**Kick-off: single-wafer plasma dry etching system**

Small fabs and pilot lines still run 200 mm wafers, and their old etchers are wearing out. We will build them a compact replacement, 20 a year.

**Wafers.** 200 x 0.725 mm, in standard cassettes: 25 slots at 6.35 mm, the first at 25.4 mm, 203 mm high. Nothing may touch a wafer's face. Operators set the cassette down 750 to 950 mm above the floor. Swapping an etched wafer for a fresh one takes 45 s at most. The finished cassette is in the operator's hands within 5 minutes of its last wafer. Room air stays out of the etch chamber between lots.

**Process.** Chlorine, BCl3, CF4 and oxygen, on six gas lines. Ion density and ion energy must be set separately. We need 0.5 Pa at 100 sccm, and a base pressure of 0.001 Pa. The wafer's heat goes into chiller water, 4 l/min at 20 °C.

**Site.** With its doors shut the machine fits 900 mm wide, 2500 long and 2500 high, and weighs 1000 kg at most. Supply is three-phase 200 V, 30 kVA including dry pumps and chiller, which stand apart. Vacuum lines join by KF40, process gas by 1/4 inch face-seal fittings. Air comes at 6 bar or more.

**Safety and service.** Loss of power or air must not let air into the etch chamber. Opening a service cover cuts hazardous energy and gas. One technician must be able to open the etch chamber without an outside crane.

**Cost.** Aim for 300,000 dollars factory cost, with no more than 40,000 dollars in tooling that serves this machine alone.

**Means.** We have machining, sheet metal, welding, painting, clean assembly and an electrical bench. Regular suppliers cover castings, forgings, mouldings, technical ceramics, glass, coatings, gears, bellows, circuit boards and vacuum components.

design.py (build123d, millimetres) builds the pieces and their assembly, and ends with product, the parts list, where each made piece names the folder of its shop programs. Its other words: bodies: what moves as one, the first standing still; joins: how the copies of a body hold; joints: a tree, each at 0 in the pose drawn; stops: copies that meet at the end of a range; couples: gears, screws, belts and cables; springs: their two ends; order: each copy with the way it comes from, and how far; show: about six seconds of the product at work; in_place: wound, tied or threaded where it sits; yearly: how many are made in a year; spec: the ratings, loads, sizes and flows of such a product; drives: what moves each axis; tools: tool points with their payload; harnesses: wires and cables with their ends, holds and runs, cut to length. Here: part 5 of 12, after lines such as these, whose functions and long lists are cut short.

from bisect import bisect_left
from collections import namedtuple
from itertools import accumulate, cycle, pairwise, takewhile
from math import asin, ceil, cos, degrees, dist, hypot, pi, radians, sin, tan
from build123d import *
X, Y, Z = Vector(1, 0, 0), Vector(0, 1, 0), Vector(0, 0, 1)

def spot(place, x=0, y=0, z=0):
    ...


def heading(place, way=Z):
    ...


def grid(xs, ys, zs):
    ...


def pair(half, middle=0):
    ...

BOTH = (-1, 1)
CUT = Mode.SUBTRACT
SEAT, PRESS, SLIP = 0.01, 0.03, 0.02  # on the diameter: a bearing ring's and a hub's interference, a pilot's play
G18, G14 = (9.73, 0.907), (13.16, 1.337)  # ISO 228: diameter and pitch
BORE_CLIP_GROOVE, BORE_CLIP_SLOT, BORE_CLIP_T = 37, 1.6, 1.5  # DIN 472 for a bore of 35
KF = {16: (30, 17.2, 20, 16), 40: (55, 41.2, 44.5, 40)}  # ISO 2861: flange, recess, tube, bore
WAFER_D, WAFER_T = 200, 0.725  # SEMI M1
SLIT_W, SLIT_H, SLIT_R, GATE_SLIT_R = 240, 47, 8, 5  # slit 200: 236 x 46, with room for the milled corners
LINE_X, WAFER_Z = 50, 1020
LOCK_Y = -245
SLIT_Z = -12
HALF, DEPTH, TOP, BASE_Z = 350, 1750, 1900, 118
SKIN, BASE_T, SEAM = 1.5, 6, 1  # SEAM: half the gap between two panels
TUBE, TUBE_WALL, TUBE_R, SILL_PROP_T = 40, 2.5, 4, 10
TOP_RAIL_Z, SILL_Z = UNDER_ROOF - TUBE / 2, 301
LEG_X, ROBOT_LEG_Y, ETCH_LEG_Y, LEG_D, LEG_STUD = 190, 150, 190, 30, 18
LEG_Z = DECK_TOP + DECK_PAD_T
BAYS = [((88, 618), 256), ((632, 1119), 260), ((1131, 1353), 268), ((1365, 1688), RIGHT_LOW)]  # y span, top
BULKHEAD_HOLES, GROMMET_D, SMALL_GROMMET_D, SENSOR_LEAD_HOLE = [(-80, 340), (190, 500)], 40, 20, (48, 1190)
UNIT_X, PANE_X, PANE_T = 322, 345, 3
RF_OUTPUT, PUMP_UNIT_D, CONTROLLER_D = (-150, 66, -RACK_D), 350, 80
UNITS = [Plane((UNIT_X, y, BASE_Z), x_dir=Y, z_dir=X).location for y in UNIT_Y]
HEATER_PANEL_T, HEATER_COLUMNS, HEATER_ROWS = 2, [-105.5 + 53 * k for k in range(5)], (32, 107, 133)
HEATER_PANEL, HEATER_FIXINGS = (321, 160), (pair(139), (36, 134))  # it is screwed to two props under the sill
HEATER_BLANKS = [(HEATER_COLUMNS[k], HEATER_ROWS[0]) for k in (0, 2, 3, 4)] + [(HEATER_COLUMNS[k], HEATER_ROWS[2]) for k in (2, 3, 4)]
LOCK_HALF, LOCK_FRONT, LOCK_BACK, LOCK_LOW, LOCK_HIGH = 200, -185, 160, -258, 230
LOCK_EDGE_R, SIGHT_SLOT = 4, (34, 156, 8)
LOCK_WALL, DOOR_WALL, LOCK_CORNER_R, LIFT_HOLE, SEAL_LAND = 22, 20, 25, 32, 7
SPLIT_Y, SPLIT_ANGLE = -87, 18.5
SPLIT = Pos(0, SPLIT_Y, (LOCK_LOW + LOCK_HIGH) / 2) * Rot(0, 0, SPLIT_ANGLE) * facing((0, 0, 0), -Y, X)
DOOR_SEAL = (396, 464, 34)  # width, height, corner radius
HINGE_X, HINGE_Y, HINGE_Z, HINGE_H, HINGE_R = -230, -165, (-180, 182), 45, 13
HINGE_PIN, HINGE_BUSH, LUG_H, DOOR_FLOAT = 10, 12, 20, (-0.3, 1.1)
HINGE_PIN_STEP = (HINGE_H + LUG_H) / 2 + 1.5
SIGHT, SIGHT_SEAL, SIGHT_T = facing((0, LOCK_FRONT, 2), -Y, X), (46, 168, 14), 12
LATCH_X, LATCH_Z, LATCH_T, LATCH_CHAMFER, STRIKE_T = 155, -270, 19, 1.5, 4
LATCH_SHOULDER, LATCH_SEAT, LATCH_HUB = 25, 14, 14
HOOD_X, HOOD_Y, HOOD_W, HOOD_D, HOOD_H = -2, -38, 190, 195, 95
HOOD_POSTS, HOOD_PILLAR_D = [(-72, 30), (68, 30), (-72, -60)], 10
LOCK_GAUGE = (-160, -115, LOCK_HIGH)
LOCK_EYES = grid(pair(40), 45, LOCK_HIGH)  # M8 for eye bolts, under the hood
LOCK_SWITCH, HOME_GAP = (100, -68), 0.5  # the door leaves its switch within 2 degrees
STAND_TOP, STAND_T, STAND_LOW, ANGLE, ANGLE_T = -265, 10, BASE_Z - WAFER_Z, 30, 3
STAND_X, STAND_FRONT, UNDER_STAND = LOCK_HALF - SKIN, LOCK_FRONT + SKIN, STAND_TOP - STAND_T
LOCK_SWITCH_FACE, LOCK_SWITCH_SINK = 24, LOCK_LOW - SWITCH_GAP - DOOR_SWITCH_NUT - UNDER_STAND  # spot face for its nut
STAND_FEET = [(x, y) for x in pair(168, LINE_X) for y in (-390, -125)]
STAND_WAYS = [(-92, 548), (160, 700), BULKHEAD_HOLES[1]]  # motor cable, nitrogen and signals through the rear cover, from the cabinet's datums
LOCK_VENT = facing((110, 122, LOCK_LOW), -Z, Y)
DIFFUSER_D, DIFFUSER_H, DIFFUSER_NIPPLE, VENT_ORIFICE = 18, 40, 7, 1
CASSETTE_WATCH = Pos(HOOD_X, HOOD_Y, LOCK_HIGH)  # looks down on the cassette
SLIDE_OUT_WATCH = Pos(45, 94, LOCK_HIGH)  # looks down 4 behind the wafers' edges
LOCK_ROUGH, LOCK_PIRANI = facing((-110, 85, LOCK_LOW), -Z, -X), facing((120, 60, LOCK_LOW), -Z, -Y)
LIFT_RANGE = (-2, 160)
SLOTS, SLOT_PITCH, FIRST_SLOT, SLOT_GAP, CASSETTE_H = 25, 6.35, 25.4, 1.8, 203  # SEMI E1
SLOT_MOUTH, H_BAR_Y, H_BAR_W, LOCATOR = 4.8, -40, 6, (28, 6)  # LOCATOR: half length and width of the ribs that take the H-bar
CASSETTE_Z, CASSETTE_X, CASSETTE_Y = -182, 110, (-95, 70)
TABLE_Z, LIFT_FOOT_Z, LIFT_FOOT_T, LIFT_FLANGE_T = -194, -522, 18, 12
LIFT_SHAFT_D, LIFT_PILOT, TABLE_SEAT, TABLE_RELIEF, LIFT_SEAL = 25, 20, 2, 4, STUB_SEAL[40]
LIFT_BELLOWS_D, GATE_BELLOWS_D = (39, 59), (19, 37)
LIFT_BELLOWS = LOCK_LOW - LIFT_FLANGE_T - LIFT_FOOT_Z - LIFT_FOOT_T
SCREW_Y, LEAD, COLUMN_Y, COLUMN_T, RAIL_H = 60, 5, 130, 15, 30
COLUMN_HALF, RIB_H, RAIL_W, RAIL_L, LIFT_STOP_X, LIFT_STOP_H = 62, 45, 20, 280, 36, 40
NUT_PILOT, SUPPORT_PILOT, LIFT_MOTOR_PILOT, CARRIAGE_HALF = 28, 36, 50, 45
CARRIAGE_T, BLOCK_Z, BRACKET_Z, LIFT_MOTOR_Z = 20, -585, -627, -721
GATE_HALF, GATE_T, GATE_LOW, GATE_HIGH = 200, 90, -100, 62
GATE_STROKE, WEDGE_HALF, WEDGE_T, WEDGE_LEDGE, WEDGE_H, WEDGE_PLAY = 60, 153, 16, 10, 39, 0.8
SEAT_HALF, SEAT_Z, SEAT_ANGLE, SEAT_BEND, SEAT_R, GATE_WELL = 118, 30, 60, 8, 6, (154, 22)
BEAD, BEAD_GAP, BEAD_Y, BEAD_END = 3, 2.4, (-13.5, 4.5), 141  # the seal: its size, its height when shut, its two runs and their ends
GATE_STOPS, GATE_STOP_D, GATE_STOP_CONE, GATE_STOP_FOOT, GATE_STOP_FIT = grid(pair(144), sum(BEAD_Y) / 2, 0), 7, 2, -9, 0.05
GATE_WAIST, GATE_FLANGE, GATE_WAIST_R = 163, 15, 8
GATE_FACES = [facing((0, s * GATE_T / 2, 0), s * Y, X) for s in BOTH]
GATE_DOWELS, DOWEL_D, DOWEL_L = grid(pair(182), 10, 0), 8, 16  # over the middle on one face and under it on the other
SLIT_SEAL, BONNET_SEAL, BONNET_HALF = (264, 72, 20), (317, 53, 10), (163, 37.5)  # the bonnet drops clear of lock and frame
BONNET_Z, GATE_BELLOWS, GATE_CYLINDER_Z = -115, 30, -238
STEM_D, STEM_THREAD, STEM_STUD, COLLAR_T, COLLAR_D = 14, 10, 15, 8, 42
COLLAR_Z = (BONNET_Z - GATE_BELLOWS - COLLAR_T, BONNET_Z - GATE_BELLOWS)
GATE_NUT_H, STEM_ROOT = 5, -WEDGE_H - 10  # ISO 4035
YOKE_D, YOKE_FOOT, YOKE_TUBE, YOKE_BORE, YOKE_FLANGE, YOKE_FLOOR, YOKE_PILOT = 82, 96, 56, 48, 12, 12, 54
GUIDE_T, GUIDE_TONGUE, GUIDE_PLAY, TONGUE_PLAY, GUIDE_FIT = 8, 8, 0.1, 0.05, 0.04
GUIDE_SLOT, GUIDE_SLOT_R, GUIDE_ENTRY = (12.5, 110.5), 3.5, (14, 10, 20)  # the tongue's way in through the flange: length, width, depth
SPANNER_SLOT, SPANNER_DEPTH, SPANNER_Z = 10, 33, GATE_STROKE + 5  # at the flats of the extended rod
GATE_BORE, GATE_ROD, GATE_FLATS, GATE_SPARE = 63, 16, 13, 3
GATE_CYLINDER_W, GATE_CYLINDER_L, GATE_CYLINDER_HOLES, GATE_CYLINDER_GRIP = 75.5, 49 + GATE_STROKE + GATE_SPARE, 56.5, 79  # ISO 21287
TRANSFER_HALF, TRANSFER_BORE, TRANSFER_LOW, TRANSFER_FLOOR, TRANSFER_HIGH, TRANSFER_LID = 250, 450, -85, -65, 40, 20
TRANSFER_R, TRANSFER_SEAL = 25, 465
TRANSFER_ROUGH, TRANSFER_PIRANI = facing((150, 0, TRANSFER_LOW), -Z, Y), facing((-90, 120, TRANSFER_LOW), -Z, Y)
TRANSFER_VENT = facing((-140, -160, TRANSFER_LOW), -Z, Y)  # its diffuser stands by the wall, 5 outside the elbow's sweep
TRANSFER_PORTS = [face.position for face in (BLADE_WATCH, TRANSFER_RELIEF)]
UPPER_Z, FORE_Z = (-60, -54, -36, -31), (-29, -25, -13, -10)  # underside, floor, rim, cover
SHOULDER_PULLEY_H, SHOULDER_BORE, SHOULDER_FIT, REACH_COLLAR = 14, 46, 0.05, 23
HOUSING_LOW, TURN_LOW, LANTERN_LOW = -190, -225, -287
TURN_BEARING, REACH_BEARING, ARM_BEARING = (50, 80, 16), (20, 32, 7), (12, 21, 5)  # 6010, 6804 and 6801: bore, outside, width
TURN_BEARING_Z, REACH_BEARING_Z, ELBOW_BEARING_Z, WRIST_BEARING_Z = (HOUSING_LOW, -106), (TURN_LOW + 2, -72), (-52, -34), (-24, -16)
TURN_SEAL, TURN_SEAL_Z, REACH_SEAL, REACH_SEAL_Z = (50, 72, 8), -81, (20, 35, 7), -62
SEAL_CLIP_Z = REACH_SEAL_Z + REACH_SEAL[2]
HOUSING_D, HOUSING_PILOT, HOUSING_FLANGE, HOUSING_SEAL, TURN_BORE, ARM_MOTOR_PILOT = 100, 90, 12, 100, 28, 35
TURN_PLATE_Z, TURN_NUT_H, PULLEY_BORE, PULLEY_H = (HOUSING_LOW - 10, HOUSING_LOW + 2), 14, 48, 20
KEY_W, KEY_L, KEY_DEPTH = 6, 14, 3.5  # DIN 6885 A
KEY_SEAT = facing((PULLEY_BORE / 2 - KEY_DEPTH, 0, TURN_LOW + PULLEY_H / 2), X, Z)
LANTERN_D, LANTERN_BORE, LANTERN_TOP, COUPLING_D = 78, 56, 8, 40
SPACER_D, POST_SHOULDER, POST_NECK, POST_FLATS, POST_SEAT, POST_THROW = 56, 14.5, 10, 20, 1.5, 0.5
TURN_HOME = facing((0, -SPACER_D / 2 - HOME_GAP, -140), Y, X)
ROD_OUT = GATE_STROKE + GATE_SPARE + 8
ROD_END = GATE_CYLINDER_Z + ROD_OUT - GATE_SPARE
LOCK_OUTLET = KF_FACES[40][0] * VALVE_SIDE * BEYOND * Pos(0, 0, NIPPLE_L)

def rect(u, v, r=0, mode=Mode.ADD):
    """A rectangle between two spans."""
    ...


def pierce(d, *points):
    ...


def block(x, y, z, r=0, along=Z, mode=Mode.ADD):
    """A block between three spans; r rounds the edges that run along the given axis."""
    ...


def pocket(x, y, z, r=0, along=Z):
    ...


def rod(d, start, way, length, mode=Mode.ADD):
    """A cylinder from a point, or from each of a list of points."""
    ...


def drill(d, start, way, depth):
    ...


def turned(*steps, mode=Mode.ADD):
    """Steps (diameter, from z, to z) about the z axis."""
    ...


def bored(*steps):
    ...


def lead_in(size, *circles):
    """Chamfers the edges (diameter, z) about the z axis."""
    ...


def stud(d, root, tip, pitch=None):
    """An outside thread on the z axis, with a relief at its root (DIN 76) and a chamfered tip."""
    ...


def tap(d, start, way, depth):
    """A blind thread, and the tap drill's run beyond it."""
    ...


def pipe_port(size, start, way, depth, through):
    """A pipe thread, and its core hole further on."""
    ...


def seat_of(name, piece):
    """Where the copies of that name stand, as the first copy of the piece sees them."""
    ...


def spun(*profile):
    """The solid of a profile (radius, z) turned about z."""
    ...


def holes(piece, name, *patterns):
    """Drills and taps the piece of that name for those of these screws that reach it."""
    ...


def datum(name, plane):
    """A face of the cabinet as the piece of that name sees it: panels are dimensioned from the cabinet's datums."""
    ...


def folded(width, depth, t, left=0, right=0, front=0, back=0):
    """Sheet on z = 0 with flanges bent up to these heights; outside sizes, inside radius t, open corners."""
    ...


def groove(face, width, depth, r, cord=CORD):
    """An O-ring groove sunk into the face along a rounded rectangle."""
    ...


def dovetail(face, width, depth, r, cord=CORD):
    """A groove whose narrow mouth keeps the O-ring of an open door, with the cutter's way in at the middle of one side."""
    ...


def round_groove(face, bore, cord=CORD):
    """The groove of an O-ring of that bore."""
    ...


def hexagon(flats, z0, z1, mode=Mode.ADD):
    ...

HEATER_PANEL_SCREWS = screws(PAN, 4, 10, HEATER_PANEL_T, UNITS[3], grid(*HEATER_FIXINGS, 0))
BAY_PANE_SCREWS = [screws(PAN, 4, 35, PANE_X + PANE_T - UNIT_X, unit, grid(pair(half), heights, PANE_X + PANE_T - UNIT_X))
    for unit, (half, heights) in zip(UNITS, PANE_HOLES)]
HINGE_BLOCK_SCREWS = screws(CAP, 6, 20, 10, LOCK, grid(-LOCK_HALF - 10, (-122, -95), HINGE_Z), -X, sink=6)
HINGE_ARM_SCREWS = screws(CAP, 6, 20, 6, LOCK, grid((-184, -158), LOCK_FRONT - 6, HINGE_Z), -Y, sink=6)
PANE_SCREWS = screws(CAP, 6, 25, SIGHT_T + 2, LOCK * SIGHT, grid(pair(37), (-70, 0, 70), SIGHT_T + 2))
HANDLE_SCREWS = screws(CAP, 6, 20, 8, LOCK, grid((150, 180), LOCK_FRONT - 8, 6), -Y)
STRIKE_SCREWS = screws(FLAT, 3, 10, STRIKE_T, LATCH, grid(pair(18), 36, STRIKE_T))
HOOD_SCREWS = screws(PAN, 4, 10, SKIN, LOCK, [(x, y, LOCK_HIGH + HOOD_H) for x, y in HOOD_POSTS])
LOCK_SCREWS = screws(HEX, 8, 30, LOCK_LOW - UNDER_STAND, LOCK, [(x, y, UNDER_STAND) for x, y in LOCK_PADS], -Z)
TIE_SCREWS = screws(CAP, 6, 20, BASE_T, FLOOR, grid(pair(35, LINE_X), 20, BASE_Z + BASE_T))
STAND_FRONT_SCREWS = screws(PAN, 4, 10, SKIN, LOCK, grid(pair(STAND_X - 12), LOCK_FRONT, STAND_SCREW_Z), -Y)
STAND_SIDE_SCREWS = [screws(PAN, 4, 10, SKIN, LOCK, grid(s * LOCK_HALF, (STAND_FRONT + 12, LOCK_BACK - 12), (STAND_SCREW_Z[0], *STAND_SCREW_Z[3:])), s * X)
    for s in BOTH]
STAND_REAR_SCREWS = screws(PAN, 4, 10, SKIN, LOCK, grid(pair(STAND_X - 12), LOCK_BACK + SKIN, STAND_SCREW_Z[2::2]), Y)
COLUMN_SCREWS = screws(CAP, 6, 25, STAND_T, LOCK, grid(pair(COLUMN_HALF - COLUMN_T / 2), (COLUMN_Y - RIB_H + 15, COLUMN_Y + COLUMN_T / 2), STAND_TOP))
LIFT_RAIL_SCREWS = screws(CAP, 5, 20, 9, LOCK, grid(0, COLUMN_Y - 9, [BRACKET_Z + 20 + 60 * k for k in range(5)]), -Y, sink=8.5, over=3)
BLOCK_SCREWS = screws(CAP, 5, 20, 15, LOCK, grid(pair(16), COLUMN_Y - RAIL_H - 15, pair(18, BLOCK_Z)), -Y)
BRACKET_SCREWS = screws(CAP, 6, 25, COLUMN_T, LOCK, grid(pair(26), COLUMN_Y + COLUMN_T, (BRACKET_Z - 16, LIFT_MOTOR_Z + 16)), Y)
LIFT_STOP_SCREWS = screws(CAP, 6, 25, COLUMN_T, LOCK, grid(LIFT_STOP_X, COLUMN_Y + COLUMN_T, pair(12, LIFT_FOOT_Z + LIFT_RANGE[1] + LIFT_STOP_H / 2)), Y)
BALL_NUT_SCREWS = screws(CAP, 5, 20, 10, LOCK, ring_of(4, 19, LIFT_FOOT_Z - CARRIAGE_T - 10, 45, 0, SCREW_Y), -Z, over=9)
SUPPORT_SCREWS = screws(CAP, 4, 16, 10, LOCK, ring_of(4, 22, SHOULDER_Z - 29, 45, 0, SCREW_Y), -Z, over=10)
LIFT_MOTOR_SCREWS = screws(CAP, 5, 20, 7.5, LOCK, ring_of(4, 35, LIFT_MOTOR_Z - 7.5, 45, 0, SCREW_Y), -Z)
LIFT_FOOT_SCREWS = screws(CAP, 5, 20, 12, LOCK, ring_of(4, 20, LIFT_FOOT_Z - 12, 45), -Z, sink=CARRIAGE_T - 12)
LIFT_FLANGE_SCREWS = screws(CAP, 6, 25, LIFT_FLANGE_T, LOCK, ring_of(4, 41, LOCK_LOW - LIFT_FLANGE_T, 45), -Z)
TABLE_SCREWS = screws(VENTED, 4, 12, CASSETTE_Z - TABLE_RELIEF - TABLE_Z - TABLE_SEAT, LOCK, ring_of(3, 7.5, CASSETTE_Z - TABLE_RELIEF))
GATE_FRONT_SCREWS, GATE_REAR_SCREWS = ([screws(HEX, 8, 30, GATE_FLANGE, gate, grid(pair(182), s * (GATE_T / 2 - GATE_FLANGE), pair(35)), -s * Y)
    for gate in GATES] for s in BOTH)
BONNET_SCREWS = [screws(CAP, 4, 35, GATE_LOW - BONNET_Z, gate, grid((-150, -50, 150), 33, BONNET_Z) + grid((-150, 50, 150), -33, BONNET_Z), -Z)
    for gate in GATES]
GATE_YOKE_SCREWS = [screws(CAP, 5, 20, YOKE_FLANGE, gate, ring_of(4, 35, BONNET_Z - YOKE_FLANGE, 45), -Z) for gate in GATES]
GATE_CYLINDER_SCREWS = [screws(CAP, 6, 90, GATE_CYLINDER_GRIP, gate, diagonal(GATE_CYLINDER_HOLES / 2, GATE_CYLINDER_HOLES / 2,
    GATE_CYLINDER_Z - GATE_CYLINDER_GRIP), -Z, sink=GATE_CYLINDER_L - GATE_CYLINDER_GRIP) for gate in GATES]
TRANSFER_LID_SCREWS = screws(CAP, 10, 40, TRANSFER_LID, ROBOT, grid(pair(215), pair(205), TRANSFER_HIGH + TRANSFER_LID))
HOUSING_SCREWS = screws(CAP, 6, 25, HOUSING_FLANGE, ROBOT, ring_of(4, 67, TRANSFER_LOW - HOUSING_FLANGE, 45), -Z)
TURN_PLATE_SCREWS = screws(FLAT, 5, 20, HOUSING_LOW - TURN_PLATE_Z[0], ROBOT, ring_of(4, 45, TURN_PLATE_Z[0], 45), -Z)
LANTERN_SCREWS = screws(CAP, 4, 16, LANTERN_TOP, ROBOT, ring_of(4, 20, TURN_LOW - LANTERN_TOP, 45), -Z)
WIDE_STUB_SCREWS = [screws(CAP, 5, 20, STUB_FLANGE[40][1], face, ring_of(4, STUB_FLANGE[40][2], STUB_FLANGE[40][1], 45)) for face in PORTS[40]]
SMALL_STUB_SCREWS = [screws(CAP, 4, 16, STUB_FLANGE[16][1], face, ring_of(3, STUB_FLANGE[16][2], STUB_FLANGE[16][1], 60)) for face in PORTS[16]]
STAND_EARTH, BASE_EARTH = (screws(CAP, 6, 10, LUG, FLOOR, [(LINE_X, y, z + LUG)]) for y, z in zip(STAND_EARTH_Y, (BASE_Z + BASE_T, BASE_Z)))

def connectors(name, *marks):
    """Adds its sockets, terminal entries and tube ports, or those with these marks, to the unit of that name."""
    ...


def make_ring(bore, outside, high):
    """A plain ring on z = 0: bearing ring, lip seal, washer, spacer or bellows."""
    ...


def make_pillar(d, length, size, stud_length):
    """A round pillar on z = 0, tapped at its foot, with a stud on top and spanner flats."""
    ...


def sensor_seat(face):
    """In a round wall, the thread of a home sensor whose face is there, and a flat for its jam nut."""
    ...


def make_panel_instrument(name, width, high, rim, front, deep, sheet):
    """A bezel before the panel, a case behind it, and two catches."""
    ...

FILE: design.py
def make_heater_panel():
    with BuildPart() as panel:
        block(pair(HEATER_PANEL[0] / 2), pair(HEATER_PANEL[1] / 2), (0, HEATER_PANEL_T), 2)
        with BuildSketch(datum("Heater panel", Plane(UNITS[3]))):  # IEC 61554 cut-outs
            with Locations(*HEATER_BLANKS, (HEATER_COLUMNS[1], HEATER_ROWS[0])):
                Rectangle(45, 45)
            with Locations(*[(u, HEATER_ROWS[1]) for u in HEATER_COLUMNS[:2]]):
                Rectangle(45, 93)
        extrude(amount=-HEATER_PANEL_T, mode=CUT)
        holes(panel, "Heater panel", HEATER_PANEL_SCREWS, BAY_PANE_SCREWS[3])
    return panel.part


def make_heat_controller(name, high):
    face, half = 9, high / 2 - 3
    with BuildPart() as controller:
        add(make_panel_instrument(name, 48, high, 1.5, face - 1, CONTROLLER_D, HEATER_PANEL_T))
        block(pair(21.5), pair(half), (face - 1, face), 1)
        pocket(pair(18), (0, half - 4), (face - 0.4, face), 1)  # display
        rod(5, grid((-13.5, -4.5, 4.5, 13.5), -min(half / 2, 19), face), Z, 0.8)
        if high > 48:  # the tall one has two more keys
            for x in pair(14.5):
                block(pair(4, x), pair(2.5, -33), (face, face + 0.8), 2)
    return controller.part


def bay_pane(name, k):
    (y0, y1), top = BAYS[k]
    with BuildPart() as pane:
        block(pair((y1 - y0) / 2 - 1), (2, min(top, SILL_Z - TUBE / 2) - BASE_Z - 2), (0, PANE_T), 2)
        holes(pane, name, BAY_PANE_SCREWS[k])
    return pane.part

def make_source_pane():
    return bay_pane("Source pane", 0)


def make_bias_pane():
    return bay_pane("Bias pane", 1)


def make_pump_pane():
    return bay_pane("Pump pane", 2)


def make_heater_pane():
    return bay_pane("Heater pane", 3)


# ---- Pedestal ----
def make_stand_floor():
    with BuildPart() as plate:
        with BuildSketch():
            rect(pair(STAND_X), (STAND_FRONT, LOCK_BACK), 2)
            rect(pair(60), (0, TUBE - 2 - LOCK_Y), 4)  # tongue to the base plate
            pierce(18, *[(x - LINE_X, y - LOCK_Y) for x, y in STAND_FEET])
        extrude(amount=BASE_T)
        holes(plate, "Stand floor", TIE_SCREWS, STAND_EARTH)
    return plate.part


def make_stand_post():
    with BuildPart() as post:
        with BuildSketch():
            rect((0, ANGLE), (0, ANGLE_T))
            rect((0, ANGLE_T), (0, ANGLE))
        extrude(amount=UNDER_STAND - STAND_LOW - BASE_T)
        holes(post, "Stand post", STAND_FRONT_SCREWS, *STAND_SIDE_SCREWS)
    return post.part


def make_stand_top():
    with BuildPart() as plate:
        with BuildSketch():
            rect(pair(STAND_X), (STAND_FRONT, LOCK_BACK), 2)
            pierce(110, (0, 0))
            pierce(94, tuple(LOCK_ROUGH.position)[:2])
            pierce(60, tuple(LOCK_PIRANI.position)[:2])
            pierce(36, tuple(LOCK_VENT.position)[:2])
        extrude(amount=STAND_T)
        holes(plate, "Stand top", LOCK_SCREWS, COLUMN_SCREWS)
        tap(6, (LATCH_X, STAND_FRONT, LATCH_Z - UNDER_STAND), Y, 13)
        drill(12, (*LOCK_SWITCH, 0), Z, STAND_T)  # M12 x 1
        drill(LOCK_SWITCH_FACE, (*LOCK_SWITCH, 0), Z, LOCK_SWITCH_SINK)
    return plate.part


def make_stand_front_cover():
    with BuildPart() as cover:
        with BuildSketch():
            rect(pair(LOCK_HALF), (0, STAND_TOP - STAND_LOW + 1), 2)
            pierce(8.2, (LATCH_X, LATCH_Z - STAND_LOW))
        extrude(amount=SKIN)
        holes(cover, "Stand front cover", STAND_FRONT_SCREWS)
    return cover.part


def stand_side(name, pattern, *ports):
    with BuildPart() as cover:
        with BuildSketch():
            rect((STAND_FRONT + 0.5, LOCK_BACK), (0, STAND_TOP - STAND_LOW), 2)
            pierce(14, (-55, 22), (32, 22))  # for earthquake brackets
            for port in ports:
                pierce(KF[40][0] + 3, port)
        extrude(amount=SKIN)
        holes(cover, name, pattern)
    return cover.part


def make_stand_left_cover():
    return stand_side("Stand left cover", STAND_SIDE_SCREWS[0], (LOCK_ROUGH.position.Y, LOCK_OUTLET.position.Z - BASE_Z))


def make_stand_right_cover():
    return stand_side("Stand right cover", STAND_SIDE_SCREWS[1])


def make_stand_rear_cover():
    with BuildPart() as cover:
        with BuildSketch():
            rect(pair(LOCK_HALF), (BASE_T + SEAM, STAND_TOP - STAND_LOW), 2)
            pierce(GROMMET_D, *[(x - LINE_X, z - BASE_Z) for x, z in STAND_WAYS])
        extrude(amount=SKIN)
        tie_slots("Stand rear cover", SKIN)
        holes(cover, "Stand rear cover", STAND_REAR_SCREWS)
    return cover.part


# ---- Cassette lock ----
def slit(y0, y1, z=SLIT_Z, r=SLIT_R):
    pocket(pair(SLIT_W / 2), (y0, y1), pair(SLIT_H / 2, z), r, Y)  # slit 200


def port(face, size, depth):
    drill(KF[size][3], face.position, -heading(face), depth)


def lock_box():
    block(pair(LOCK_HALF), (LOCK_FRONT, LOCK_BACK), (LOCK_LOW, LOCK_HIGH), LOCK_EDGE_R, Y)
    pocket(pair(LOCK_HALF - LOCK_WALL), (LOCK_FRONT + DOOR_WALL, LOCK_BACK - LOCK_WALL), (LOCK_LOW + LOCK_WALL, LOCK_HIGH - LOCK_WALL),
        LOCK_CORNER_R, Y)


def make_lock_body():
    with BuildPart() as body:
        lock_box()
        split(bisect_by=Plane(SPLIT), keep=Keep.BOTTOM)
        dovetail(SPLIT, *DOOR_SEAL)
        slit(LOCK_BACK - LOCK_WALL, LOCK_BACK)
        bored((LIFT_HOLE, LOCK_LOW, LOCK_LOW + LOCK_WALL))
        port(LOCK_ROUGH, 40, LOCK_WALL)
        port(LOCK_PIRANI, 16, LOCK_WALL)
        drill(G14[0], LOCK_VENT.position, Z, LOCK_WALL)  # tapped right through, for valve and diffuser
        pipe_port(G14, [SLIDE_OUT_WATCH.position, CASSETTE_WATCH.position], -Z, 12, LOCK_WALL)
        pipe_port(G14, LOCK_GAUGE, -Z, 12, 2 * LOCK_WALL)
        tap(4, [(x, y, LOCK_HIGH) for x, y in HOOD_POSTS], -Z, 10)
        tap(8, LOCK_EYES, -Z, 14)
        holes(body, "Lock body", HINGE_BLOCK_SCREWS, LOCK_SCREWS, LIFT_FLANGE_SCREWS, GATE_FRONT_SCREWS[0], WIDE_STUB_SCREWS[0], SMALL_STUB_SCREWS[0])
    return body.part


def make_lock_door():
    with BuildPart() as door:
        lock_box()
        split(bisect_by=Plane(SPLIT), keep=Keep.TOP)
        with BuildSketch(Plane(SPLIT)):  # the seal face stands proud of the rim
            Rectangle(600, 600)
            RectangleRounded(DOOR_SEAL[0] + 2 * SEAL_LAND, DOOR_SEAL[1] + 2 * SEAL_LAND, DOOR_SEAL[2] + SEAL_LAND, mode=CUT)
        extrude(amount=SEAL_LAND, mode=CUT)
        pocket(pair(SIGHT_SLOT[0] / 2), (LOCK_FRONT, LOCK_FRONT + DOOR_WALL), pair(SIGHT_SLOT[1] / 2, SIGHT.position.Z), SIGHT_SLOT[2], Y)
        groove(SIGHT, *SIGHT_SEAL, 3)
        holes(door, "Lock door", HINGE_ARM_SCREWS, PANE_SCREWS, HANDLE_SCREWS, STRIKE_SCREWS)
    return door.part


def make_sight_pane():
    with BuildPart() as pane:
        block(pair(50), pair(94), (0, SIGHT_T), 8)
        holes(pane, "Sight pane", PANE_SCREWS)
    return pane.part


def make_hinge_block():
    wall = -LOCK_HALF - HINGE_X
    with BuildPart() as hinge:
        with BuildSketch() as outline:
            Circle(HINGE_R)
            rect(pair(HINGE_R), (0, 30))
            rect((0, wall), (HINGE_R + 2, 30))
            rect((wall - 16, wall), (30, 83))
            fillet(outline.vertices().filter_by(lambda v: 0 < v.X < wall - 1 and HINGE_R < v.Y < 31), 8.5)
        extrude(amount=HINGE_H / 2, both=True)
        pocket(pair(wall), pair(HINGE_R), pair(LUG_H / 2 + 1))  # its floor stops the door
        bored((HINGE_PIN, *pair(HINGE_H / 2)))
        holes(hinge, "Hinge block", HINGE_BLOCK_SCREWS)
    return hinge.part


def make_hinge_arm():
    """The bush lies in a slot square to the seal face: the vented door rests on its O-ring, and the vacuum draws it home without loading the hinges."""
    face = LOCK_FRONT - HINGE_Y
    with BuildPart() as arm:
        with BuildSketch() as lug:
            rect((-HINGE_R, 85), (face - 12, face))
            rect(pair(HINGE_R), (face, -1))
            with Locations((0, -1)):
                Circle(HINGE_R)
            fillet(lug.vertices().sort_by_distance((HINGE_R, face))[0], 8.5)
        extrude(amount=LUG_H / 2, both=True)
        block((-HINGE_R, 85), (face - 12, face), pair(HINGE_H / 2))
        with BuildSketch(), Locations(Rot(0, 0, SPLIT_ANGLE + 90) * Pos(sum(DOOR_FLOAT) / 2, 0)):
            SlotCenterToCenter(DOOR_FLOAT[1] - DOOR_FLOAT[0], HINGE_BUSH + 2 * SLIP)
        extrude(amount=LUG_H / 2, both=True, mode=CUT)
        holes(arm, "Hinge arm", HINGE_ARM_SCREWS)
    return arm.part


def make_hinge_bush():
    with BuildPart() as bush:
        turned((18, -LUG_H / 2 - 1, -LUG_H / 2), (HINGE_BUSH, *pair(LUG_H / 2)))
        bored((HINGE_PIN + SLIP, *pair(LUG_H)))
    return bush.part


def make_hinge_pin():
    """It slips through the lower lug and the bush, and is pressed into the upper lug."""
    with BuildPart() as pin:
        turned((HINGE_PIN - SLIP, 0, HINGE_H), (HINGE_PIN + 0.04, HINGE_PIN_STEP, HINGE_H))
        lead_in(0.8, (HINGE_PIN, 0), (HINGE_PIN, HINGE_H))
    return pin.part


def make_door_handle():
    with BuildPart() as handle:
        with BuildSketch() as outline:
            Polygon((-63, 0), (-63, -8), (34, -8), (34, 48), (22, 48), (22, 0), align=None)
            fillet(outline.vertices().filter_by(lambda v: v.X > 0 and v.Y > 1), 5)
            fillet(outline.vertices().filter_by(lambda v: v.X > 0 and v.Y < 1), 8.5)
        extrude(amount=19, both=True)
        holes(handle, "Door handle", HANDLE_SCREWS)
    return handle.part


def make_strike_pad():
    with BuildPart() as pad:
        block((-34, 28), (16, 54), (0, STRIKE_T), 3)
        holes(pad, "Strike pad", STRIKE_SCREWS)
    return pad.part


def make_latch():
    """Its spring holds the door to the O-ring until the vacuum takes over, and lets it lift if the lock is vented too far."""
    with BuildPart() as latch:
        block(pair(22), (-10, 48), (0, LATCH_T), 8)
        chamfer(latch.edges().filter_by(Plane.XY), LATCH_CHAMFER)  # rides up the strike pad
        turned((LATCH_HUB, -STRIKE_T, 0))
        bored((8.5, -STRIKE_T, LATCH_T), (13.5, LATCH_SEAT, LATCH_T))
    return latch.part


def make_latch_screw():
    with BuildPart() as screw:
        turned((6, -11, 0), (8, 0, LATCH_SHOULDER), (13, LATCH_SHOULDER, LATCH_SHOULDER + 5.5))
        hexagon(4, LATCH_SHOULDER + 2, LATCH_SHOULDER + 5.5, CUT)
    return screw.part


def make_sensor_hood():
    with BuildPart() as hood:
        add(folded(HOOD_W, HOOD_D, SKIN, HOOD_H - 4, HOOD_H - 4, HOOD_H - 4, HOOD_H - 30))
        pocket(pair(6), (-HOOD_D, 0), (HOOD_H - 12, HOOD_H + 8), 4, Y)  # for the sensor's cable
        holes(hood, "Sensor hood", HOOD_SCREWS)
    return hood.part


def make_hood_pillar():
    return make_pillar(HOOD_PILLAR_D, HOOD_H - SKIN, 4, 8)


def make_vent_valve():
    with BuildPart() as valve:
        turned((G14[0], -12, 0), (16, 0, 40), (28, 70, 105))
        hexagon(19, 0, 22)
        block(pair(15), pair(15), (40, 70), 2)
        bored((6, -12, 45))
        connectors("Vent valve")
    return valve.part


def make_vent_diffuser():
    """A sintered tube under a solid cap, on a nipple that holds the orifice."""
    with BuildPart() as diffuser:
        turned((G14[0], -DIFFUSER_NIPPLE, 0), (DIFFUSER_D, 0, DIFFUSER_H))
        bored((VENT_ORIFICE, -DIFFUSER_NIPPLE, 0), (6, 2 - DIFFUSER_NIPPLE, 3), (DIFFUSER_D - 4, 3, DIFFUSER_H - 7))
        hexagon(6, DIFFUSER_H - 4, DIFFUSER_H, CUT)
    return diffuser.part


def make_relief_valve():
    with BuildPart() as valve:
        turned((G14[0], -12, 0), (24, 10, 42))
        hexagon(22, 0, 10)
        bored((8, -12, 18), (12, 22, 42))
    return valve.part


def make_wafer_sensor():
    with BuildPart() as sensor:
        turned((G14[0], -12, 0), (17, 8, 32))
        hexagon(21, 0, 8)
        bored((8, -12, -11))  # window
        connectors("Wafer sensor")
    return sensor.part


def make_lock_gauge():
    with BuildPart() as gauge:
        turned((G14[0], -12, 0), (20, 0, 3), (12, 0, 38))
        hexagon(17, 0, 22)
        rod(54, (0, 12, 60), -Y, 26)
        drill(44, (0, -11, 60), -Y, 3)
        bored((3, -12, 20))
    return gauge.part


# ---- Cassette lift ----
def make_lift_column():
    """A channel that hangs under the pedestal's top; the rail lies against a milled edge."""
    high, rail = (LIFT_MOTOR_Z - UNDER_STAND, 0), BRACKET_Z - UNDER_STAND
    with BuildPart() as column:
        block(pair(COLUMN_HALF), (-RIB_H, COLUMN_T), high)
        pocket(pair(COLUMN_HALF - COLUMN_T), (-RIB_H, 0), high)
        block((-RAIL_W / 2 - 8, -RAIL_W / 2), (-3, 0), (rail, rail + RAIL_L))
        drill(8, seat_of("Home sensor", "Lift column")[0].position, X, COLUMN_HALF)  # M8 x 1
        holes(column, "Lift column", COLUMN_SCREWS, LIFT_RAIL_SCREWS, BRACKET_SCREWS, LIFT_STOP_SCREWS)
    return column.part


def rail_section(z0, z1, play=0, mode=Mode.ADD):
    for width, y0, y1 in ((RAIL_W, 0, 8 + play), (14.6, 8, 12), (RAIL_W, 12 - play, 17.5 + play)):
        block(pair(width / 2 + play), (-y0, -y1), (z0, z1), mode=mode)


def make_lift_rail():
    with BuildPart() as rail:
        rail_section(0, RAIL_L)
        holes(rail, "Lift rail", LIFT_RAIL_SCREWS)
    return rail.part


def make_rail_block():
    with BuildPart() as slider:
        block(pair(22), (-4.6, -RAIL_H), pair(25.25))
        block(pair(21.5), (-4.6, 0.5 - RAIL_H), pair(38.75))  # end caps with wipers
        rod(6, (0, 6 - RAIL_H, 38.75), Z, 12)  # grease nipple
        rail_section(-40, 40, 0.03, CUT)
        holes(slider, "Rail block", BLOCK_SCREWS)
    return slider.part


def make_lift_carriage():
    back = COLUMN_Y - RAIL_H
    with BuildPart() as carriage:
        with BuildSketch(Plane.YZ) as section:
            rect((-35, back), (-CARRIAGE_T, 0))
            rect((back - 15, back), (BRACKET_Z - LIFT_RANGE[0] - LIFT_FOOT_Z, 0))
            fillet(section.vertices().sort_by_distance((back - 15, -CARRIAGE_T))[0], 3)
        extrude(amount=CARRIAGE_HALF, both=True)
        drill(NUT_PILOT, (0, SCREW_Y, 0), -Z, CARRIAGE_T)
        bored((LIFT_PILOT, -CARRIAGE_T, 0))
        holes(carriage, "Lift carriage", BLOCK_SCREWS, BALL_NUT_SCREWS, LIFT_FOOT_SCREWS)
    return carriage.part


def make_lift_stop():
    with BuildPart() as stop_block:
        block(pair(10), (-45, 0), (0, LIFT_STOP_H))
        holes(stop_block, "Lift stop", LIFT_STOP_SCREWS)
    return stop_block.part


def make_lift_motor_bracket():
    high = BRACKET_Z - LIFT_MOTOR_Z
    with BuildPart() as bracket:
        block(pair(36), (-36, COLUMN_Y - SCREW_Y), (0, high))
        pocket(pair(36), (-50, 40), (10, high - 17), 11, X)
        bored((LIFT_MOTOR_PILOT, 0, 10), (SUPPORT_PILOT, high - 17, high))
        holes(bracket, "Lift motor bracket", BRACKET_SCREWS, SUPPORT_SCREWS, LIFT_MOTOR_SCREWS)
    return bracket.part


def make_ball_screw():
    with BuildPart() as screw:
        turned((10, -51, -36), (12, -36, 0), (16, 0, 300))
    return screw.part


def make_ball_nut():
    with BuildPart() as nut:
        turned((48, -10, 0), (NUT_PILOT - SLIP, 0, 40))
        block(pair(24), pair(20), (-10, 40), mode=Mode.INTERSECT)
        rod(6, (23, 0, -5), X, 12)  # grease nipple
        bored((16.06, -10, 40))
        holes(nut, "Ball nut", BALL_NUT_SCREWS)
    return nut.part


def make_screw_support():
    with BuildPart() as housing:
        turned((54, -29, -19), (SUPPORT_PILOT - SLIP, -19, -2))
        block(pair(22), pair(22), (-29, 0), mode=Mode.INTERSECT)
        bored((19.06, -29, 0))
        holes(housing, "Screw support", SUPPORT_SCREWS)
    return housing.part


def make_coupling(lower, upper):
    with BuildPart() as coupling:
        turned((COUPLING_D, 0, 14), (30, 14, 30), (COUPLING_D, 30, 44), *[(37, z, z + 2) for z in (15, 19, 23, 27)])
        bored((lower, 0, 14), (26, 14, 30), (upper, 30, 44))
        for z in (5, 39):  # slit and screw seat of each hub
            pocket(pair(0.5), (0, 20), pair(5, z))
            drill(6.4, (8, 13.5, z), X, 12)
    return coupling.part


def make_lift_motor():
    with BuildPart() as motor:
        block(pair(30), pair(30), (-7.5, 0), 3)
        turned((LIFT_MOTOR_PILOT - SLIP, 0, 3), (60, -110, 0), (56, -136, -110))
        block(pair(11), (-53, -25), (-122, -96), 2)
        connectors("Lift motor")
        bored((14.06, -20, 3))
        holes(motor, "Lift motor", LIFT_MOTOR_SCREWS)
    return motor.part


def make_shaft(d, z0, z1):
    with BuildPart() as shaft:
        turned((d, z0, z1))
    return shaft.part


def make_lift_flange():
    with BuildPart() as flange:
        turned((100, -LIFT_FLANGE_T, 0))
        bored((LIFT_BELLOWS_D[0], -LIFT_FLANGE_T, 0))
        lead_in(0.5, (100, 0), (100, -LIFT_FLANGE_T))
        round_groove(Location(), LIFT_SEAL, 3)
        holes(flange, "Lift flange", LIFT_FLANGE_SCREWS)
    return flange.part


def make_lift_bellows():
    return make_ring(*LIFT_BELLOWS_D, LIFT_BELLOWS)  # edge welded


def make_lift_shaft():
    """Its lower end passes through the foot and centres in the carriage."""
    top = TABLE_Z + TABLE_SEAT - LIFT_FOOT_Z
    with BuildPart() as shaft:
        turned((LIFT_PILOT - 2 * SLIP, -5, LIFT_FOOT_T), (LIFT_SHAFT_D, LIFT_FOOT_T, top - 3), (LIFT_SHAFT_D - 1 - 2 * SLIP, top - 3, top))
        lead_in(0.5, (LIFT_PILOT, -5), (LIFT_SHAFT_D - 1, top))
        holes(shaft, "Lift shaft", TABLE_SCREWS)
    return shaft.part


def make_lift_foot():
    with BuildPart() as foot:
        turned((64, 0, LIFT_FOOT_T))
        bored((LIFT_PILOT, 0, LIFT_FOOT_T))
        lead_in(0.5, (64, 0), (64, LIFT_FOOT_T), (LIFT_PILOT, LIFT_FOOT_T))
        holes(foot, "Lift foot", LIFT_FOOT_SCREWS)
    return foot.part


def make_lift_table():
    with BuildPart() as table:
        block(pair(CASSETTE_X + 8), (CASSETTE_Y[0] - 8, CASSETTE_Y[1] + 8), (TABLE_Z - CASSETTE_Z, 3), 10)
        pocket(pair(CASSETTE_X + 0.3), (CASSETTE_Y[0] - 0.3, CASSETTE_Y[1] + 0.3), (0, 3), 6.3)
        for y in pair((H_BAR_W + LOCATOR[1]) / 2 + 0.1, H_BAR_Y):
            block(pair(LOCATOR[0]), pair(LOCATOR[1] / 2, y), (0, 3), 2)
        bored((LIFT_SHAFT_D - 1, TABLE_Z - CASSETTE_Z, TABLE_Z - CASSETTE_Z + TABLE_SEAT), (40, -TABLE_RELIEF, 0))
        for side in BOTH:  # windows let the lock pump out under the cassette
            pocket((side * 35, side * 90), (CASSETTE_Y[0] + 20, CASSETTE_Y[1] - 20), (TABLE_Z - CASSETTE_Z, 0), 12)
        holes(table, "Lift table", TABLE_SCREWS)
    return table.part


def make_cassette():
    half = [(0, SLOT_MOUTH / 2), (WAFER_D / 2 - 9, SLOT_MOUTH / 2), (WAFER_D / 2 - 2, SLOT_GAP / 2), (WAFER_D / 2 + 1, SLOT_GAP / 2)]
    with BuildPart() as slot:
        with BuildSketch(Plane.XZ) as flared:
            Polygon(*[(x, -z) for x, z in half], *half[::-1], align=None)
        extrude(flared.sketch, 80, dir=Y)
        mirror(about=Plane.YZ)
        revolve(flared.sketch.faces(), Axis((0, 0, 0), -Z), 180)
    with BuildPart() as cassette:
        block(pair(CASSETTE_X), CASSETTE_Y, (0, CASSETTE_H), 6)
        with BuildSketch(Plane.XY.offset(8)):
            Circle(WAFER_D / 2 - 8)
            rect(pair(WAFER_D / 2 - 8), (0, 80))
            rect(pair(50), (-110, 0))
            for side in BOTH:
                Polygon((side * 62, -96), (side * 111, -96), (side * 111, -40), align=None)
        extrude(amount=CASSETTE_H - 14, dir=Z, mode=CUT)
        with Locations(*grid(0, 0, [FIRST_SLOT + k * SLOT_PITCH for k in range(SLOTS)])):
            add(slot.part, mode=CUT)
        for y in CASSETTE_Y:  # what is left between them is the H-bar
            pocket(pair(WAFER_D / 2 - 8), (y, H_BAR_Y + (H_BAR_W / 2 if y > 0 else -H_BAR_W / 2)), (0, 4))
    return cassette.part


def make_wafer():
    with BuildPart() as wafer:
        with BuildSketch():
            Circle(WAFER_D / 2)
            with Locations((0, WAFER_D / 2 + 1)):
                RegularPolygon(2, 4, mode=CUT)
        extrude(amount=WAFER_T)
    return wafer.part


# ---- Gates ----
def seat_line(side, end, drop=0):
    """A run of the seat as (x, z), over (1) or under (-1) the slit, or the line that far below it."""
    slant = radians(SEAT_ANGLE)
    crown, level = SEAT_HALF - side * drop * tan(slant / 2), side * SEAT_Z - drop
    half = [(crown, level), (crown + SEAT_Z / tan(slant), -drop), (end, -drop)]
    radii = [SEAT_BEND - side * drop, SEAT_BEND + side * drop]
    return FilletPolyline(*[(-x, z) for x, z in half[::-1]], *half, radius=radii[::-1] + radii)


def stepped(half, play, drop):
    """All that lies under both runs of the seat, down to the wedge's foot."""
    with BuildPart() as step:
        for side, front, thick in ((1, -WEDGE_T / 2 - play, WEDGE_T + 2 * play), (-1, -WEDGE_T / 2 - WEDGE_LEDGE - play, WEDGE_LEDGE)):
            with BuildSketch(Plane.XZ.offset(-front)):
                with BuildLine():
                    seat_line(side, half + 1, drop)
                    Polyline((half + 1, -drop), (half + 1, -WEDGE_H), (-half - 1, -WEDGE_H), (-half - 1, -drop))
                make_face()
            extrude(amount=thick, dir=Y)
        block(pair(half), (-WEDGE_T / 2 - WEDGE_LEDGE - play, WEDGE_T / 2 + play), pair(WEDGE_H), SEAT_R, mode=Mode.INTERSECT)
    return step.part


def dowel_holes(name):
    """Reamed holes for those of the etch gate's dowels that reach the piece of that name."""
    for place in seat_of("Gate dowel", name):
        drill(DOWEL_D + SLIP, place.position, heading(place), DOWEL_L + 2)


def stop_cone(high):
    return spun((0, 0), (GATE_STOP_D / 2, 0), (GATE_STOP_D / 2 - high, high), (0, high))


def make_gate_body():
    with BuildPart() as body:
        block(pair(GATE_HALF), pair(GATE_T / 2), (GATE_LOW, GATE_HIGH))
        add(stepped(GATE_WELL[0], WEDGE_PLAY, 0), mode=CUT)
        pocket(*map(pair, GATE_WELL), (GATE_LOW, -SEAT_Z - 1), SEAT_R)
        add([Pos(*p) * stop_cone(GATE_STOP_CONE + 0.5) for p in GATE_STOPS], mode=CUT)
        slit(*pair(GATE_T / 2), 0, GATE_SLIT_R)
        for side, face in zip(BOTH, GATE_FACES):
            pocket((side * GATE_WAIST, side * 2 * GATE_HALF), pair(GATE_T / 2 - GATE_FLANGE), (GATE_LOW, GATE_HIGH),
                GATE_WAIST_R)  # room for the bolts
            groove(face, *SLIT_SEAL)
            drill(DOWEL_D, [spot(face, *p) for p in GATE_DOWELS], -side * Y, DOWEL_L / 2 + 1)
        holes(body, "Gate body", GATE_FRONT_SCREWS[0], GATE_REAR_SCREWS[0], BONNET_SCREWS[0])
    return body.part


def make_gate_wedge():
    """With the rod drawn in, it is screwed down to within a turn of the bonnet, set parallel to the bonnet's edge, and locked by its nut."""
    with BuildPart() as wedge:
        add(stepped(WEDGE_HALF, 0, BEAD_GAP))
        tap(STEM_THREAD, (0, 0, -WEDGE_H), Z, STEM_STUD + 3)
        drill(GATE_STOP_D - GATE_STOP_FIT, GATE_STOPS, -Z, -GATE_STOP_FOOT)
    return wedge.part


def make_gate_stop():
    with BuildPart() as plug:
        turned((GATE_STOP_D, GATE_STOP_FOOT, 0))
        lead_in(0.5, (GATE_STOP_D, GATE_STOP_FOOT))
        add(stop_cone(GATE_STOP_CONE))
        bored((1.5, GATE_STOP_FOOT, GATE_STOP_CONE))  # pumps out its socket
    return plug.part


def bead_section(plane):
    with BuildSketch(plane) as section:
        rect(pair(BEAD / 2), (0, BEAD / 2))
        with Locations((0, BEAD / 2)):
            Circle(BEAD / 2)
    return section.sketch


def make_gate_seal():
    """An endless D cord, bonded hot to the wedge."""
    with BuildPart() as seal:
        for side, y in zip(BOTH, BEAD_Y):
            with BuildLine(Plane.XZ.offset(-y)) as run:
                seat_line(side, BEAD_END, BEAD_GAP)
            sweep(bead_section(Plane(run.wire() @ 0, x_dir=Y, z_dir=X)), run.wire())
            revolve(bead_section(Plane((-side * BEAD_END, y, -BEAD_GAP), x_dir=Y, z_dir=X)).faces(), Axis((-side * BEAD_END, sum(BEAD_Y) / 2, 0), Z), 180)
    return seal.part


def make_gate_dowel():
    with BuildPart() as dowel:
        turned((DOWEL_D + SEAT, 0, DOWEL_L))
        lead_in(0.8, (DOWEL_D, 0), (DOWEL_D, DOWEL_L))
    return dowel.part


def make_gate_bonnet():
    thick = GATE_LOW - BONNET_Z
    with BuildPart() as bonnet:
        block(*map(pair, BONNET_HALF), (0, thick), 4)
        bored((STEM_D + 2, 0, thick), (22, thick - GATE_NUT_H - 2, thick))  # the open gate's nut sinks in
        add(make_ring(GATE_BELLOWS_D[1] + 3, YOKE_PILOT, 2), mode=CUT)  # centres the yoke and leaves a weld lip for the bellows
        groove(Pos(0, 0, thick), *BONNET_SEAL, 3)
        holes(bonnet, "Gate bonnet", BONNET_SCREWS[0], GATE_YOKE_SCREWS[0])
    return bonnet.part


def make_gate_bellows():
    return make_ring(*GATE_BELLOWS_D, GATE_BELLOWS)  # edge welded


def make_gate_stem():
    vent = STEM_ROOT - 5
    with BuildPart() as stem:
        turned((STEM_D, ROD_END, STEM_ROOT), (COLLAR_D, *COLLAR_Z))  # the bellows is welded to the collar
        lead_in(0.5, (STEM_D, ROD_END), (COLLAR_D, COLLAR_Z[1]))
        stud(STEM_THREAD, ROD_END, ROD_END - STEM_STUD + 2)
        stud(STEM_THREAD, STEM_ROOT, STEM_STUD - WEDGE_H)
        bored((3.3, vent - 2, STEM_STUD - WEDGE_H))  # pumps out the wedge's blind thread
        drill(2, (0, 0, vent), X, STEM_D)
    return stem.part


def make_gate_guide():
    """It is pressed on the stem after welding, with its tongue along the bonnet, and runs greased, outside the vacuum."""
    radius, flat = (YOKE_BORE - GUIDE_PLAY) / 2, YOKE_BORE / 2 - 3
    with BuildPart() as guide:
        with BuildSketch() as outline:
            Circle(radius)
            rect((flat, radius), pair(radius), mode=CUT)
            rect((0, YOKE_TUBE / 2), pair((GUIDE_TONGUE - TONGUE_PLAY) / 2), 0.5)
            fillet(outline.vertices().filter_by(lambda v: abs(v.X - flat) < 0.01 and abs(v.Y) < GUIDE_TONGUE), 2.5)
            pierce(STEM_D - GUIDE_FIT, (0, 0))
        extrude(amount=GUIDE_T)
    return guide.part


def make_gate_yoke():
    """It carries the cylinder, guides the stem and keeps fingers from it. The round rod is turned tight on the stem, with thread lock, through the cross slot."""
    high = BONNET_Z - GATE_CYLINDER_Z
    with BuildPart() as yoke:
        turned((YOKE_FOOT, 0, YOKE_FLOOR), (YOKE_TUBE, 0, high), (YOKE_D, high - YOKE_FLANGE, high), (YOKE_PILOT - 0.1, high, high + 1.5))
        bored((GATE_ROD + 2, 0, YOKE_FLOOR), (YOKE_BORE, YOKE_FLOOR, high + 1.5))
        lead_in(0.5, (YOKE_FOOT, 0), (YOKE_D, high), (YOKE_PILOT - 0.1, high + 1.5), (YOKE_BORE, high + 1.5))
        for side in BOTH:
            pocket(pair(YOKE_FOOT), (side * YOKE_D / 2, side * YOKE_FOOT), (0, YOKE_FLOOR))  # clears the lock
        pocket((0, YOKE_D / 2), pair(GUIDE_TONGUE / 2), GUIDE_SLOT, GUIDE_SLOT_R, X)
        pocket(pair(GUIDE_ENTRY[0] / 2, YOKE_BORE / 2), pair(GUIDE_ENTRY[1] / 2), (high + 1.5 - GUIDE_ENTRY[2], high + 1.5), GUIDE_SLOT_R)
        pocket((-YOKE_D / 2, SPANNER_DEPTH - YOKE_D / 2), pair(YOKE_D / 2), pair(SPANNER_SLOT / 2, SPANNER_Z))
        holes(yoke, "Gate yoke", GATE_YOKE_SCREWS[0], GATE_CYLINDER_SCREWS[0])
    return yoke.part


def air_cylinder(name, bore, side, length, stroke, rod_d, pattern, ports, port_d, flats=0):
    """ISO 21287 compact cylinder under its front face. Flats in its guide, if it has them, keep the rod from turning."""
    with BuildPart() as body:
        block(pair(side / 2), pair(side / 2), (-length, 0), 4)
        bored((rod_d + 0.06, -15, 0), (bore, -25 - stroke, -15))
        for hand in BOTH if flats else ():
            block(pair(rod_d / 2), (hand * (flats / 2 + 0.03), hand * rod_d), (-15, 0))
        for port in ports:
            drill(port_d, port.position, -X, 6)
        connectors(name)
        block((side / 2, side / 2 + 4), pair(2.5, -side / 3), pair(stroke / 2 + 10, -length / 2))  # two reed switches
        holes(body, name, pattern)
    return body.part


def piston_rod(bore, rod_d, flats, out, size, flats_from=-15):
    with BuildPart() as piston:
        turned((bore - 0.06, -25, -15), (rod_d, -15, out))
        bored((size, out - 16, out))
        for side in BOTH:
            pocket(pair(rod_d), (side * flats / 2, side * rod_d), (flats_from, out))
    return piston.part


def make_gate_cylinder():
    return air_cylinder("Gate cylinder", GATE_BORE, GATE_CYLINDER_W, GATE_CYLINDER_L, GATE_STROKE + GATE_SPARE, GATE_ROD, GATE_CYLINDER_SCREWS[0],
        seat_of("Gate restrictor", "Gate cylinder")[:2], G18[0])


def make_gate_piston():
    return piston_rod(GATE_BORE, GATE_ROD, GATE_FLATS, ROD_OUT, STEM_THREAD, ROD_OUT - 6)


# ---- Transfer chamber and arm ----
def leg_sockets(y, z):
    tap(10, grid(pair(LEG_X), pair(y), z), Z, LEG_STUD + 3)

def make_transfer_chamber():
    with BuildPart() as chamber:
        block(pair(TRANSFER_HALF), pair(TRANSFER_HALF), (TRANSFER_LOW, TRANSFER_HIGH), TRANSFER_R)
        bored((TRANSFER_BORE, TRANSFER_FLOOR, TRANSFER_HIGH), (HOUSING_PILOT, TRANSFER_LOW, 0))
        slit(*pair(TRANSFER_HALF))
        round_groove(Pos(0, 0, TRANSFER_HIGH), TRANSFER_SEAL)
        port(TRANSFER_ROUGH, 40, TRANSFER_FLOOR - TRANSFER_LOW)
        port(TRANSFER_PIRANI, 16, TRANSFER_FLOOR - TRANSFER_LOW)
        pipe_port(G14, TRANSFER_PORTS, Z, 12, TRANSFER_FLOOR - TRANSFER_LOW)
        drill(G14[0], TRANSFER_VENT.position, Z, TRANSFER_FLOOR - TRANSFER_LOW)  # tapped right through, for valve and diffuser
        dowel_holes("Transfer chamber")
        leg_sockets(ROBOT_LEG_Y, TRANSFER_LOW)
        holes(chamber, "Transfer chamber", GATE_REAR_SCREWS[0], GATE_FRONT_SCREWS[1], HOUSING_SCREWS, WIDE_STUB_SCREWS[1], SMALL_STUB_SCREWS[1],
            TRANSFER_LID_SCREWS)  # the lid's threads take eye bolts
    return chamber.part


def make_transfer_leg():
    return make_pillar(LEG_D, WAFER_Z + TRANSFER_LOW - LEG_Z, 10, LEG_STUD)


def make_transfer_lid():
    with BuildPart() as lid:
        block(pair(TRANSFER_HALF), pair(TRANSFER_HALF - 2), (0, TRANSFER_LID), TRANSFER_R)
        holes(lid, "Transfer lid", TRANSFER_LID_SCREWS)
    return lid.part


def make_spindle_housing():
    """Bearings and seal go in from below; the air presses the seal against the lip."""
    seat, lip = TURN_BEARING_Z[1] + TURN_BEARING[2], TURN_SEAL_Z + TURN_SEAL[2]
    flange, top = (TRANSFER_LOW - HOUSING_FLANGE, TRANSFER_LOW), lip + 3
    with BuildPart() as housing:
        turned((HOUSING_D - 2 * SLIP, HOUSING_LOW, TRANSFER_LOW), (150, *flange), (HOUSING_PILOT - 2 * SLIP, TRANSFER_LOW, top))
        bored((TURN_BEARING[1] - SEAT, HOUSING_LOW, seat), (TURN_SEAL[1], seat, lip), (58, lip, top))
        lead_in(1, (TURN_BEARING[1], HOUSING_LOW), (TURN_SEAL[1], seat), (HOUSING_PILOT, top))
        lead_in(0.5, (HOUSING_D, HOUSING_LOW), *[(150, z) for z in flange])
        round_groove(Pos(0, 0, TRANSFER_LOW), HOUSING_SEAL, 3)
        sensor_seat(TURN_HOME.position)
        holes(housing, "Spindle housing", HOUSING_SCREWS, TURN_PLATE_SCREWS)
    return housing.part


def make_lip_seal(bore, outside, high):
    """Its open side faces down, to the air."""
    with BuildPart() as seal:
        turned((outside + 0.2, 0, high))
        bored((bore, 0, high))
        add(make_ring(bore + 4, outside - 4, high - 2), mode=CUT)
    return seal.part


def make_bearing_spacer():
    low = TURN_BEARING_Z[0] + TURN_BEARING[2]
    with BuildPart() as spacer:
        add(make_ring(TURN_BEARING[0] + 0.2, SPACER_D, TURN_BEARING_Z[1] - low))
        drill(10, (0, 0, TURN_HOME.position.Z - low), -Y, SPACER_D)  # the home sensor finds this hole
    return spacer.part


def key_outline(plane, high, mode=Mode.ADD):
    with BuildSketch(plane) as outline:
        SlotOverall(KEY_L, KEY_W)
    extrude(outline.sketch, high, mode=mode)


def make_turn_shaft():
    collar, top, nut = TURN_BEARING_Z[1] + TURN_BEARING[2], UPPER_Z[2] - 2, HOUSING_LOW - TURN_NUT_H
    journal, seat, hub = TURN_BEARING[0], REACH_BEARING[1] - SEAT, top - SHOULDER_PULLEY_H
    with BuildPart() as shaft:
        turned((journal + SEAT, HOUSING_LOW + 1, collar), (SPACER_D, collar, collar + 6), (journal - SLIP, collar, hub),
            (SHOULDER_BORE + SHOULDER_FIT, hub, top))
        stud(journal, HOUSING_LOW + 1, nut, 1.5)
        turned((PULLEY_BORE - SLIP, TURN_LOW, nut + 1))
        bored((seat, TURN_LOW, REACH_BEARING_Z[0] + REACH_BEARING[2]), (TURN_BORE, TURN_LOW, top), (seat, REACH_BEARING_Z[1], top),
            (REACH_SEAL[1], REACH_SEAL_Z, top), (BORE_CLIP_GROOVE, SEAL_CLIP_Z, SEAL_CLIP_Z + BORE_CLIP_SLOT))
        lead_in(1, (journal, hub), (REACH_SEAL[1], top))
        lead_in(0.5, (PULLEY_BORE, TURN_LOW), (seat, TURN_LOW), (seat, REACH_SEAL_Z), (SHOULDER_BORE, top))
        key_outline(Plane(KEY_SEAT), KEY_W, CUT)
        holes(shaft, "Turn shaft", LANTERN_SCREWS)
    return shaft.part
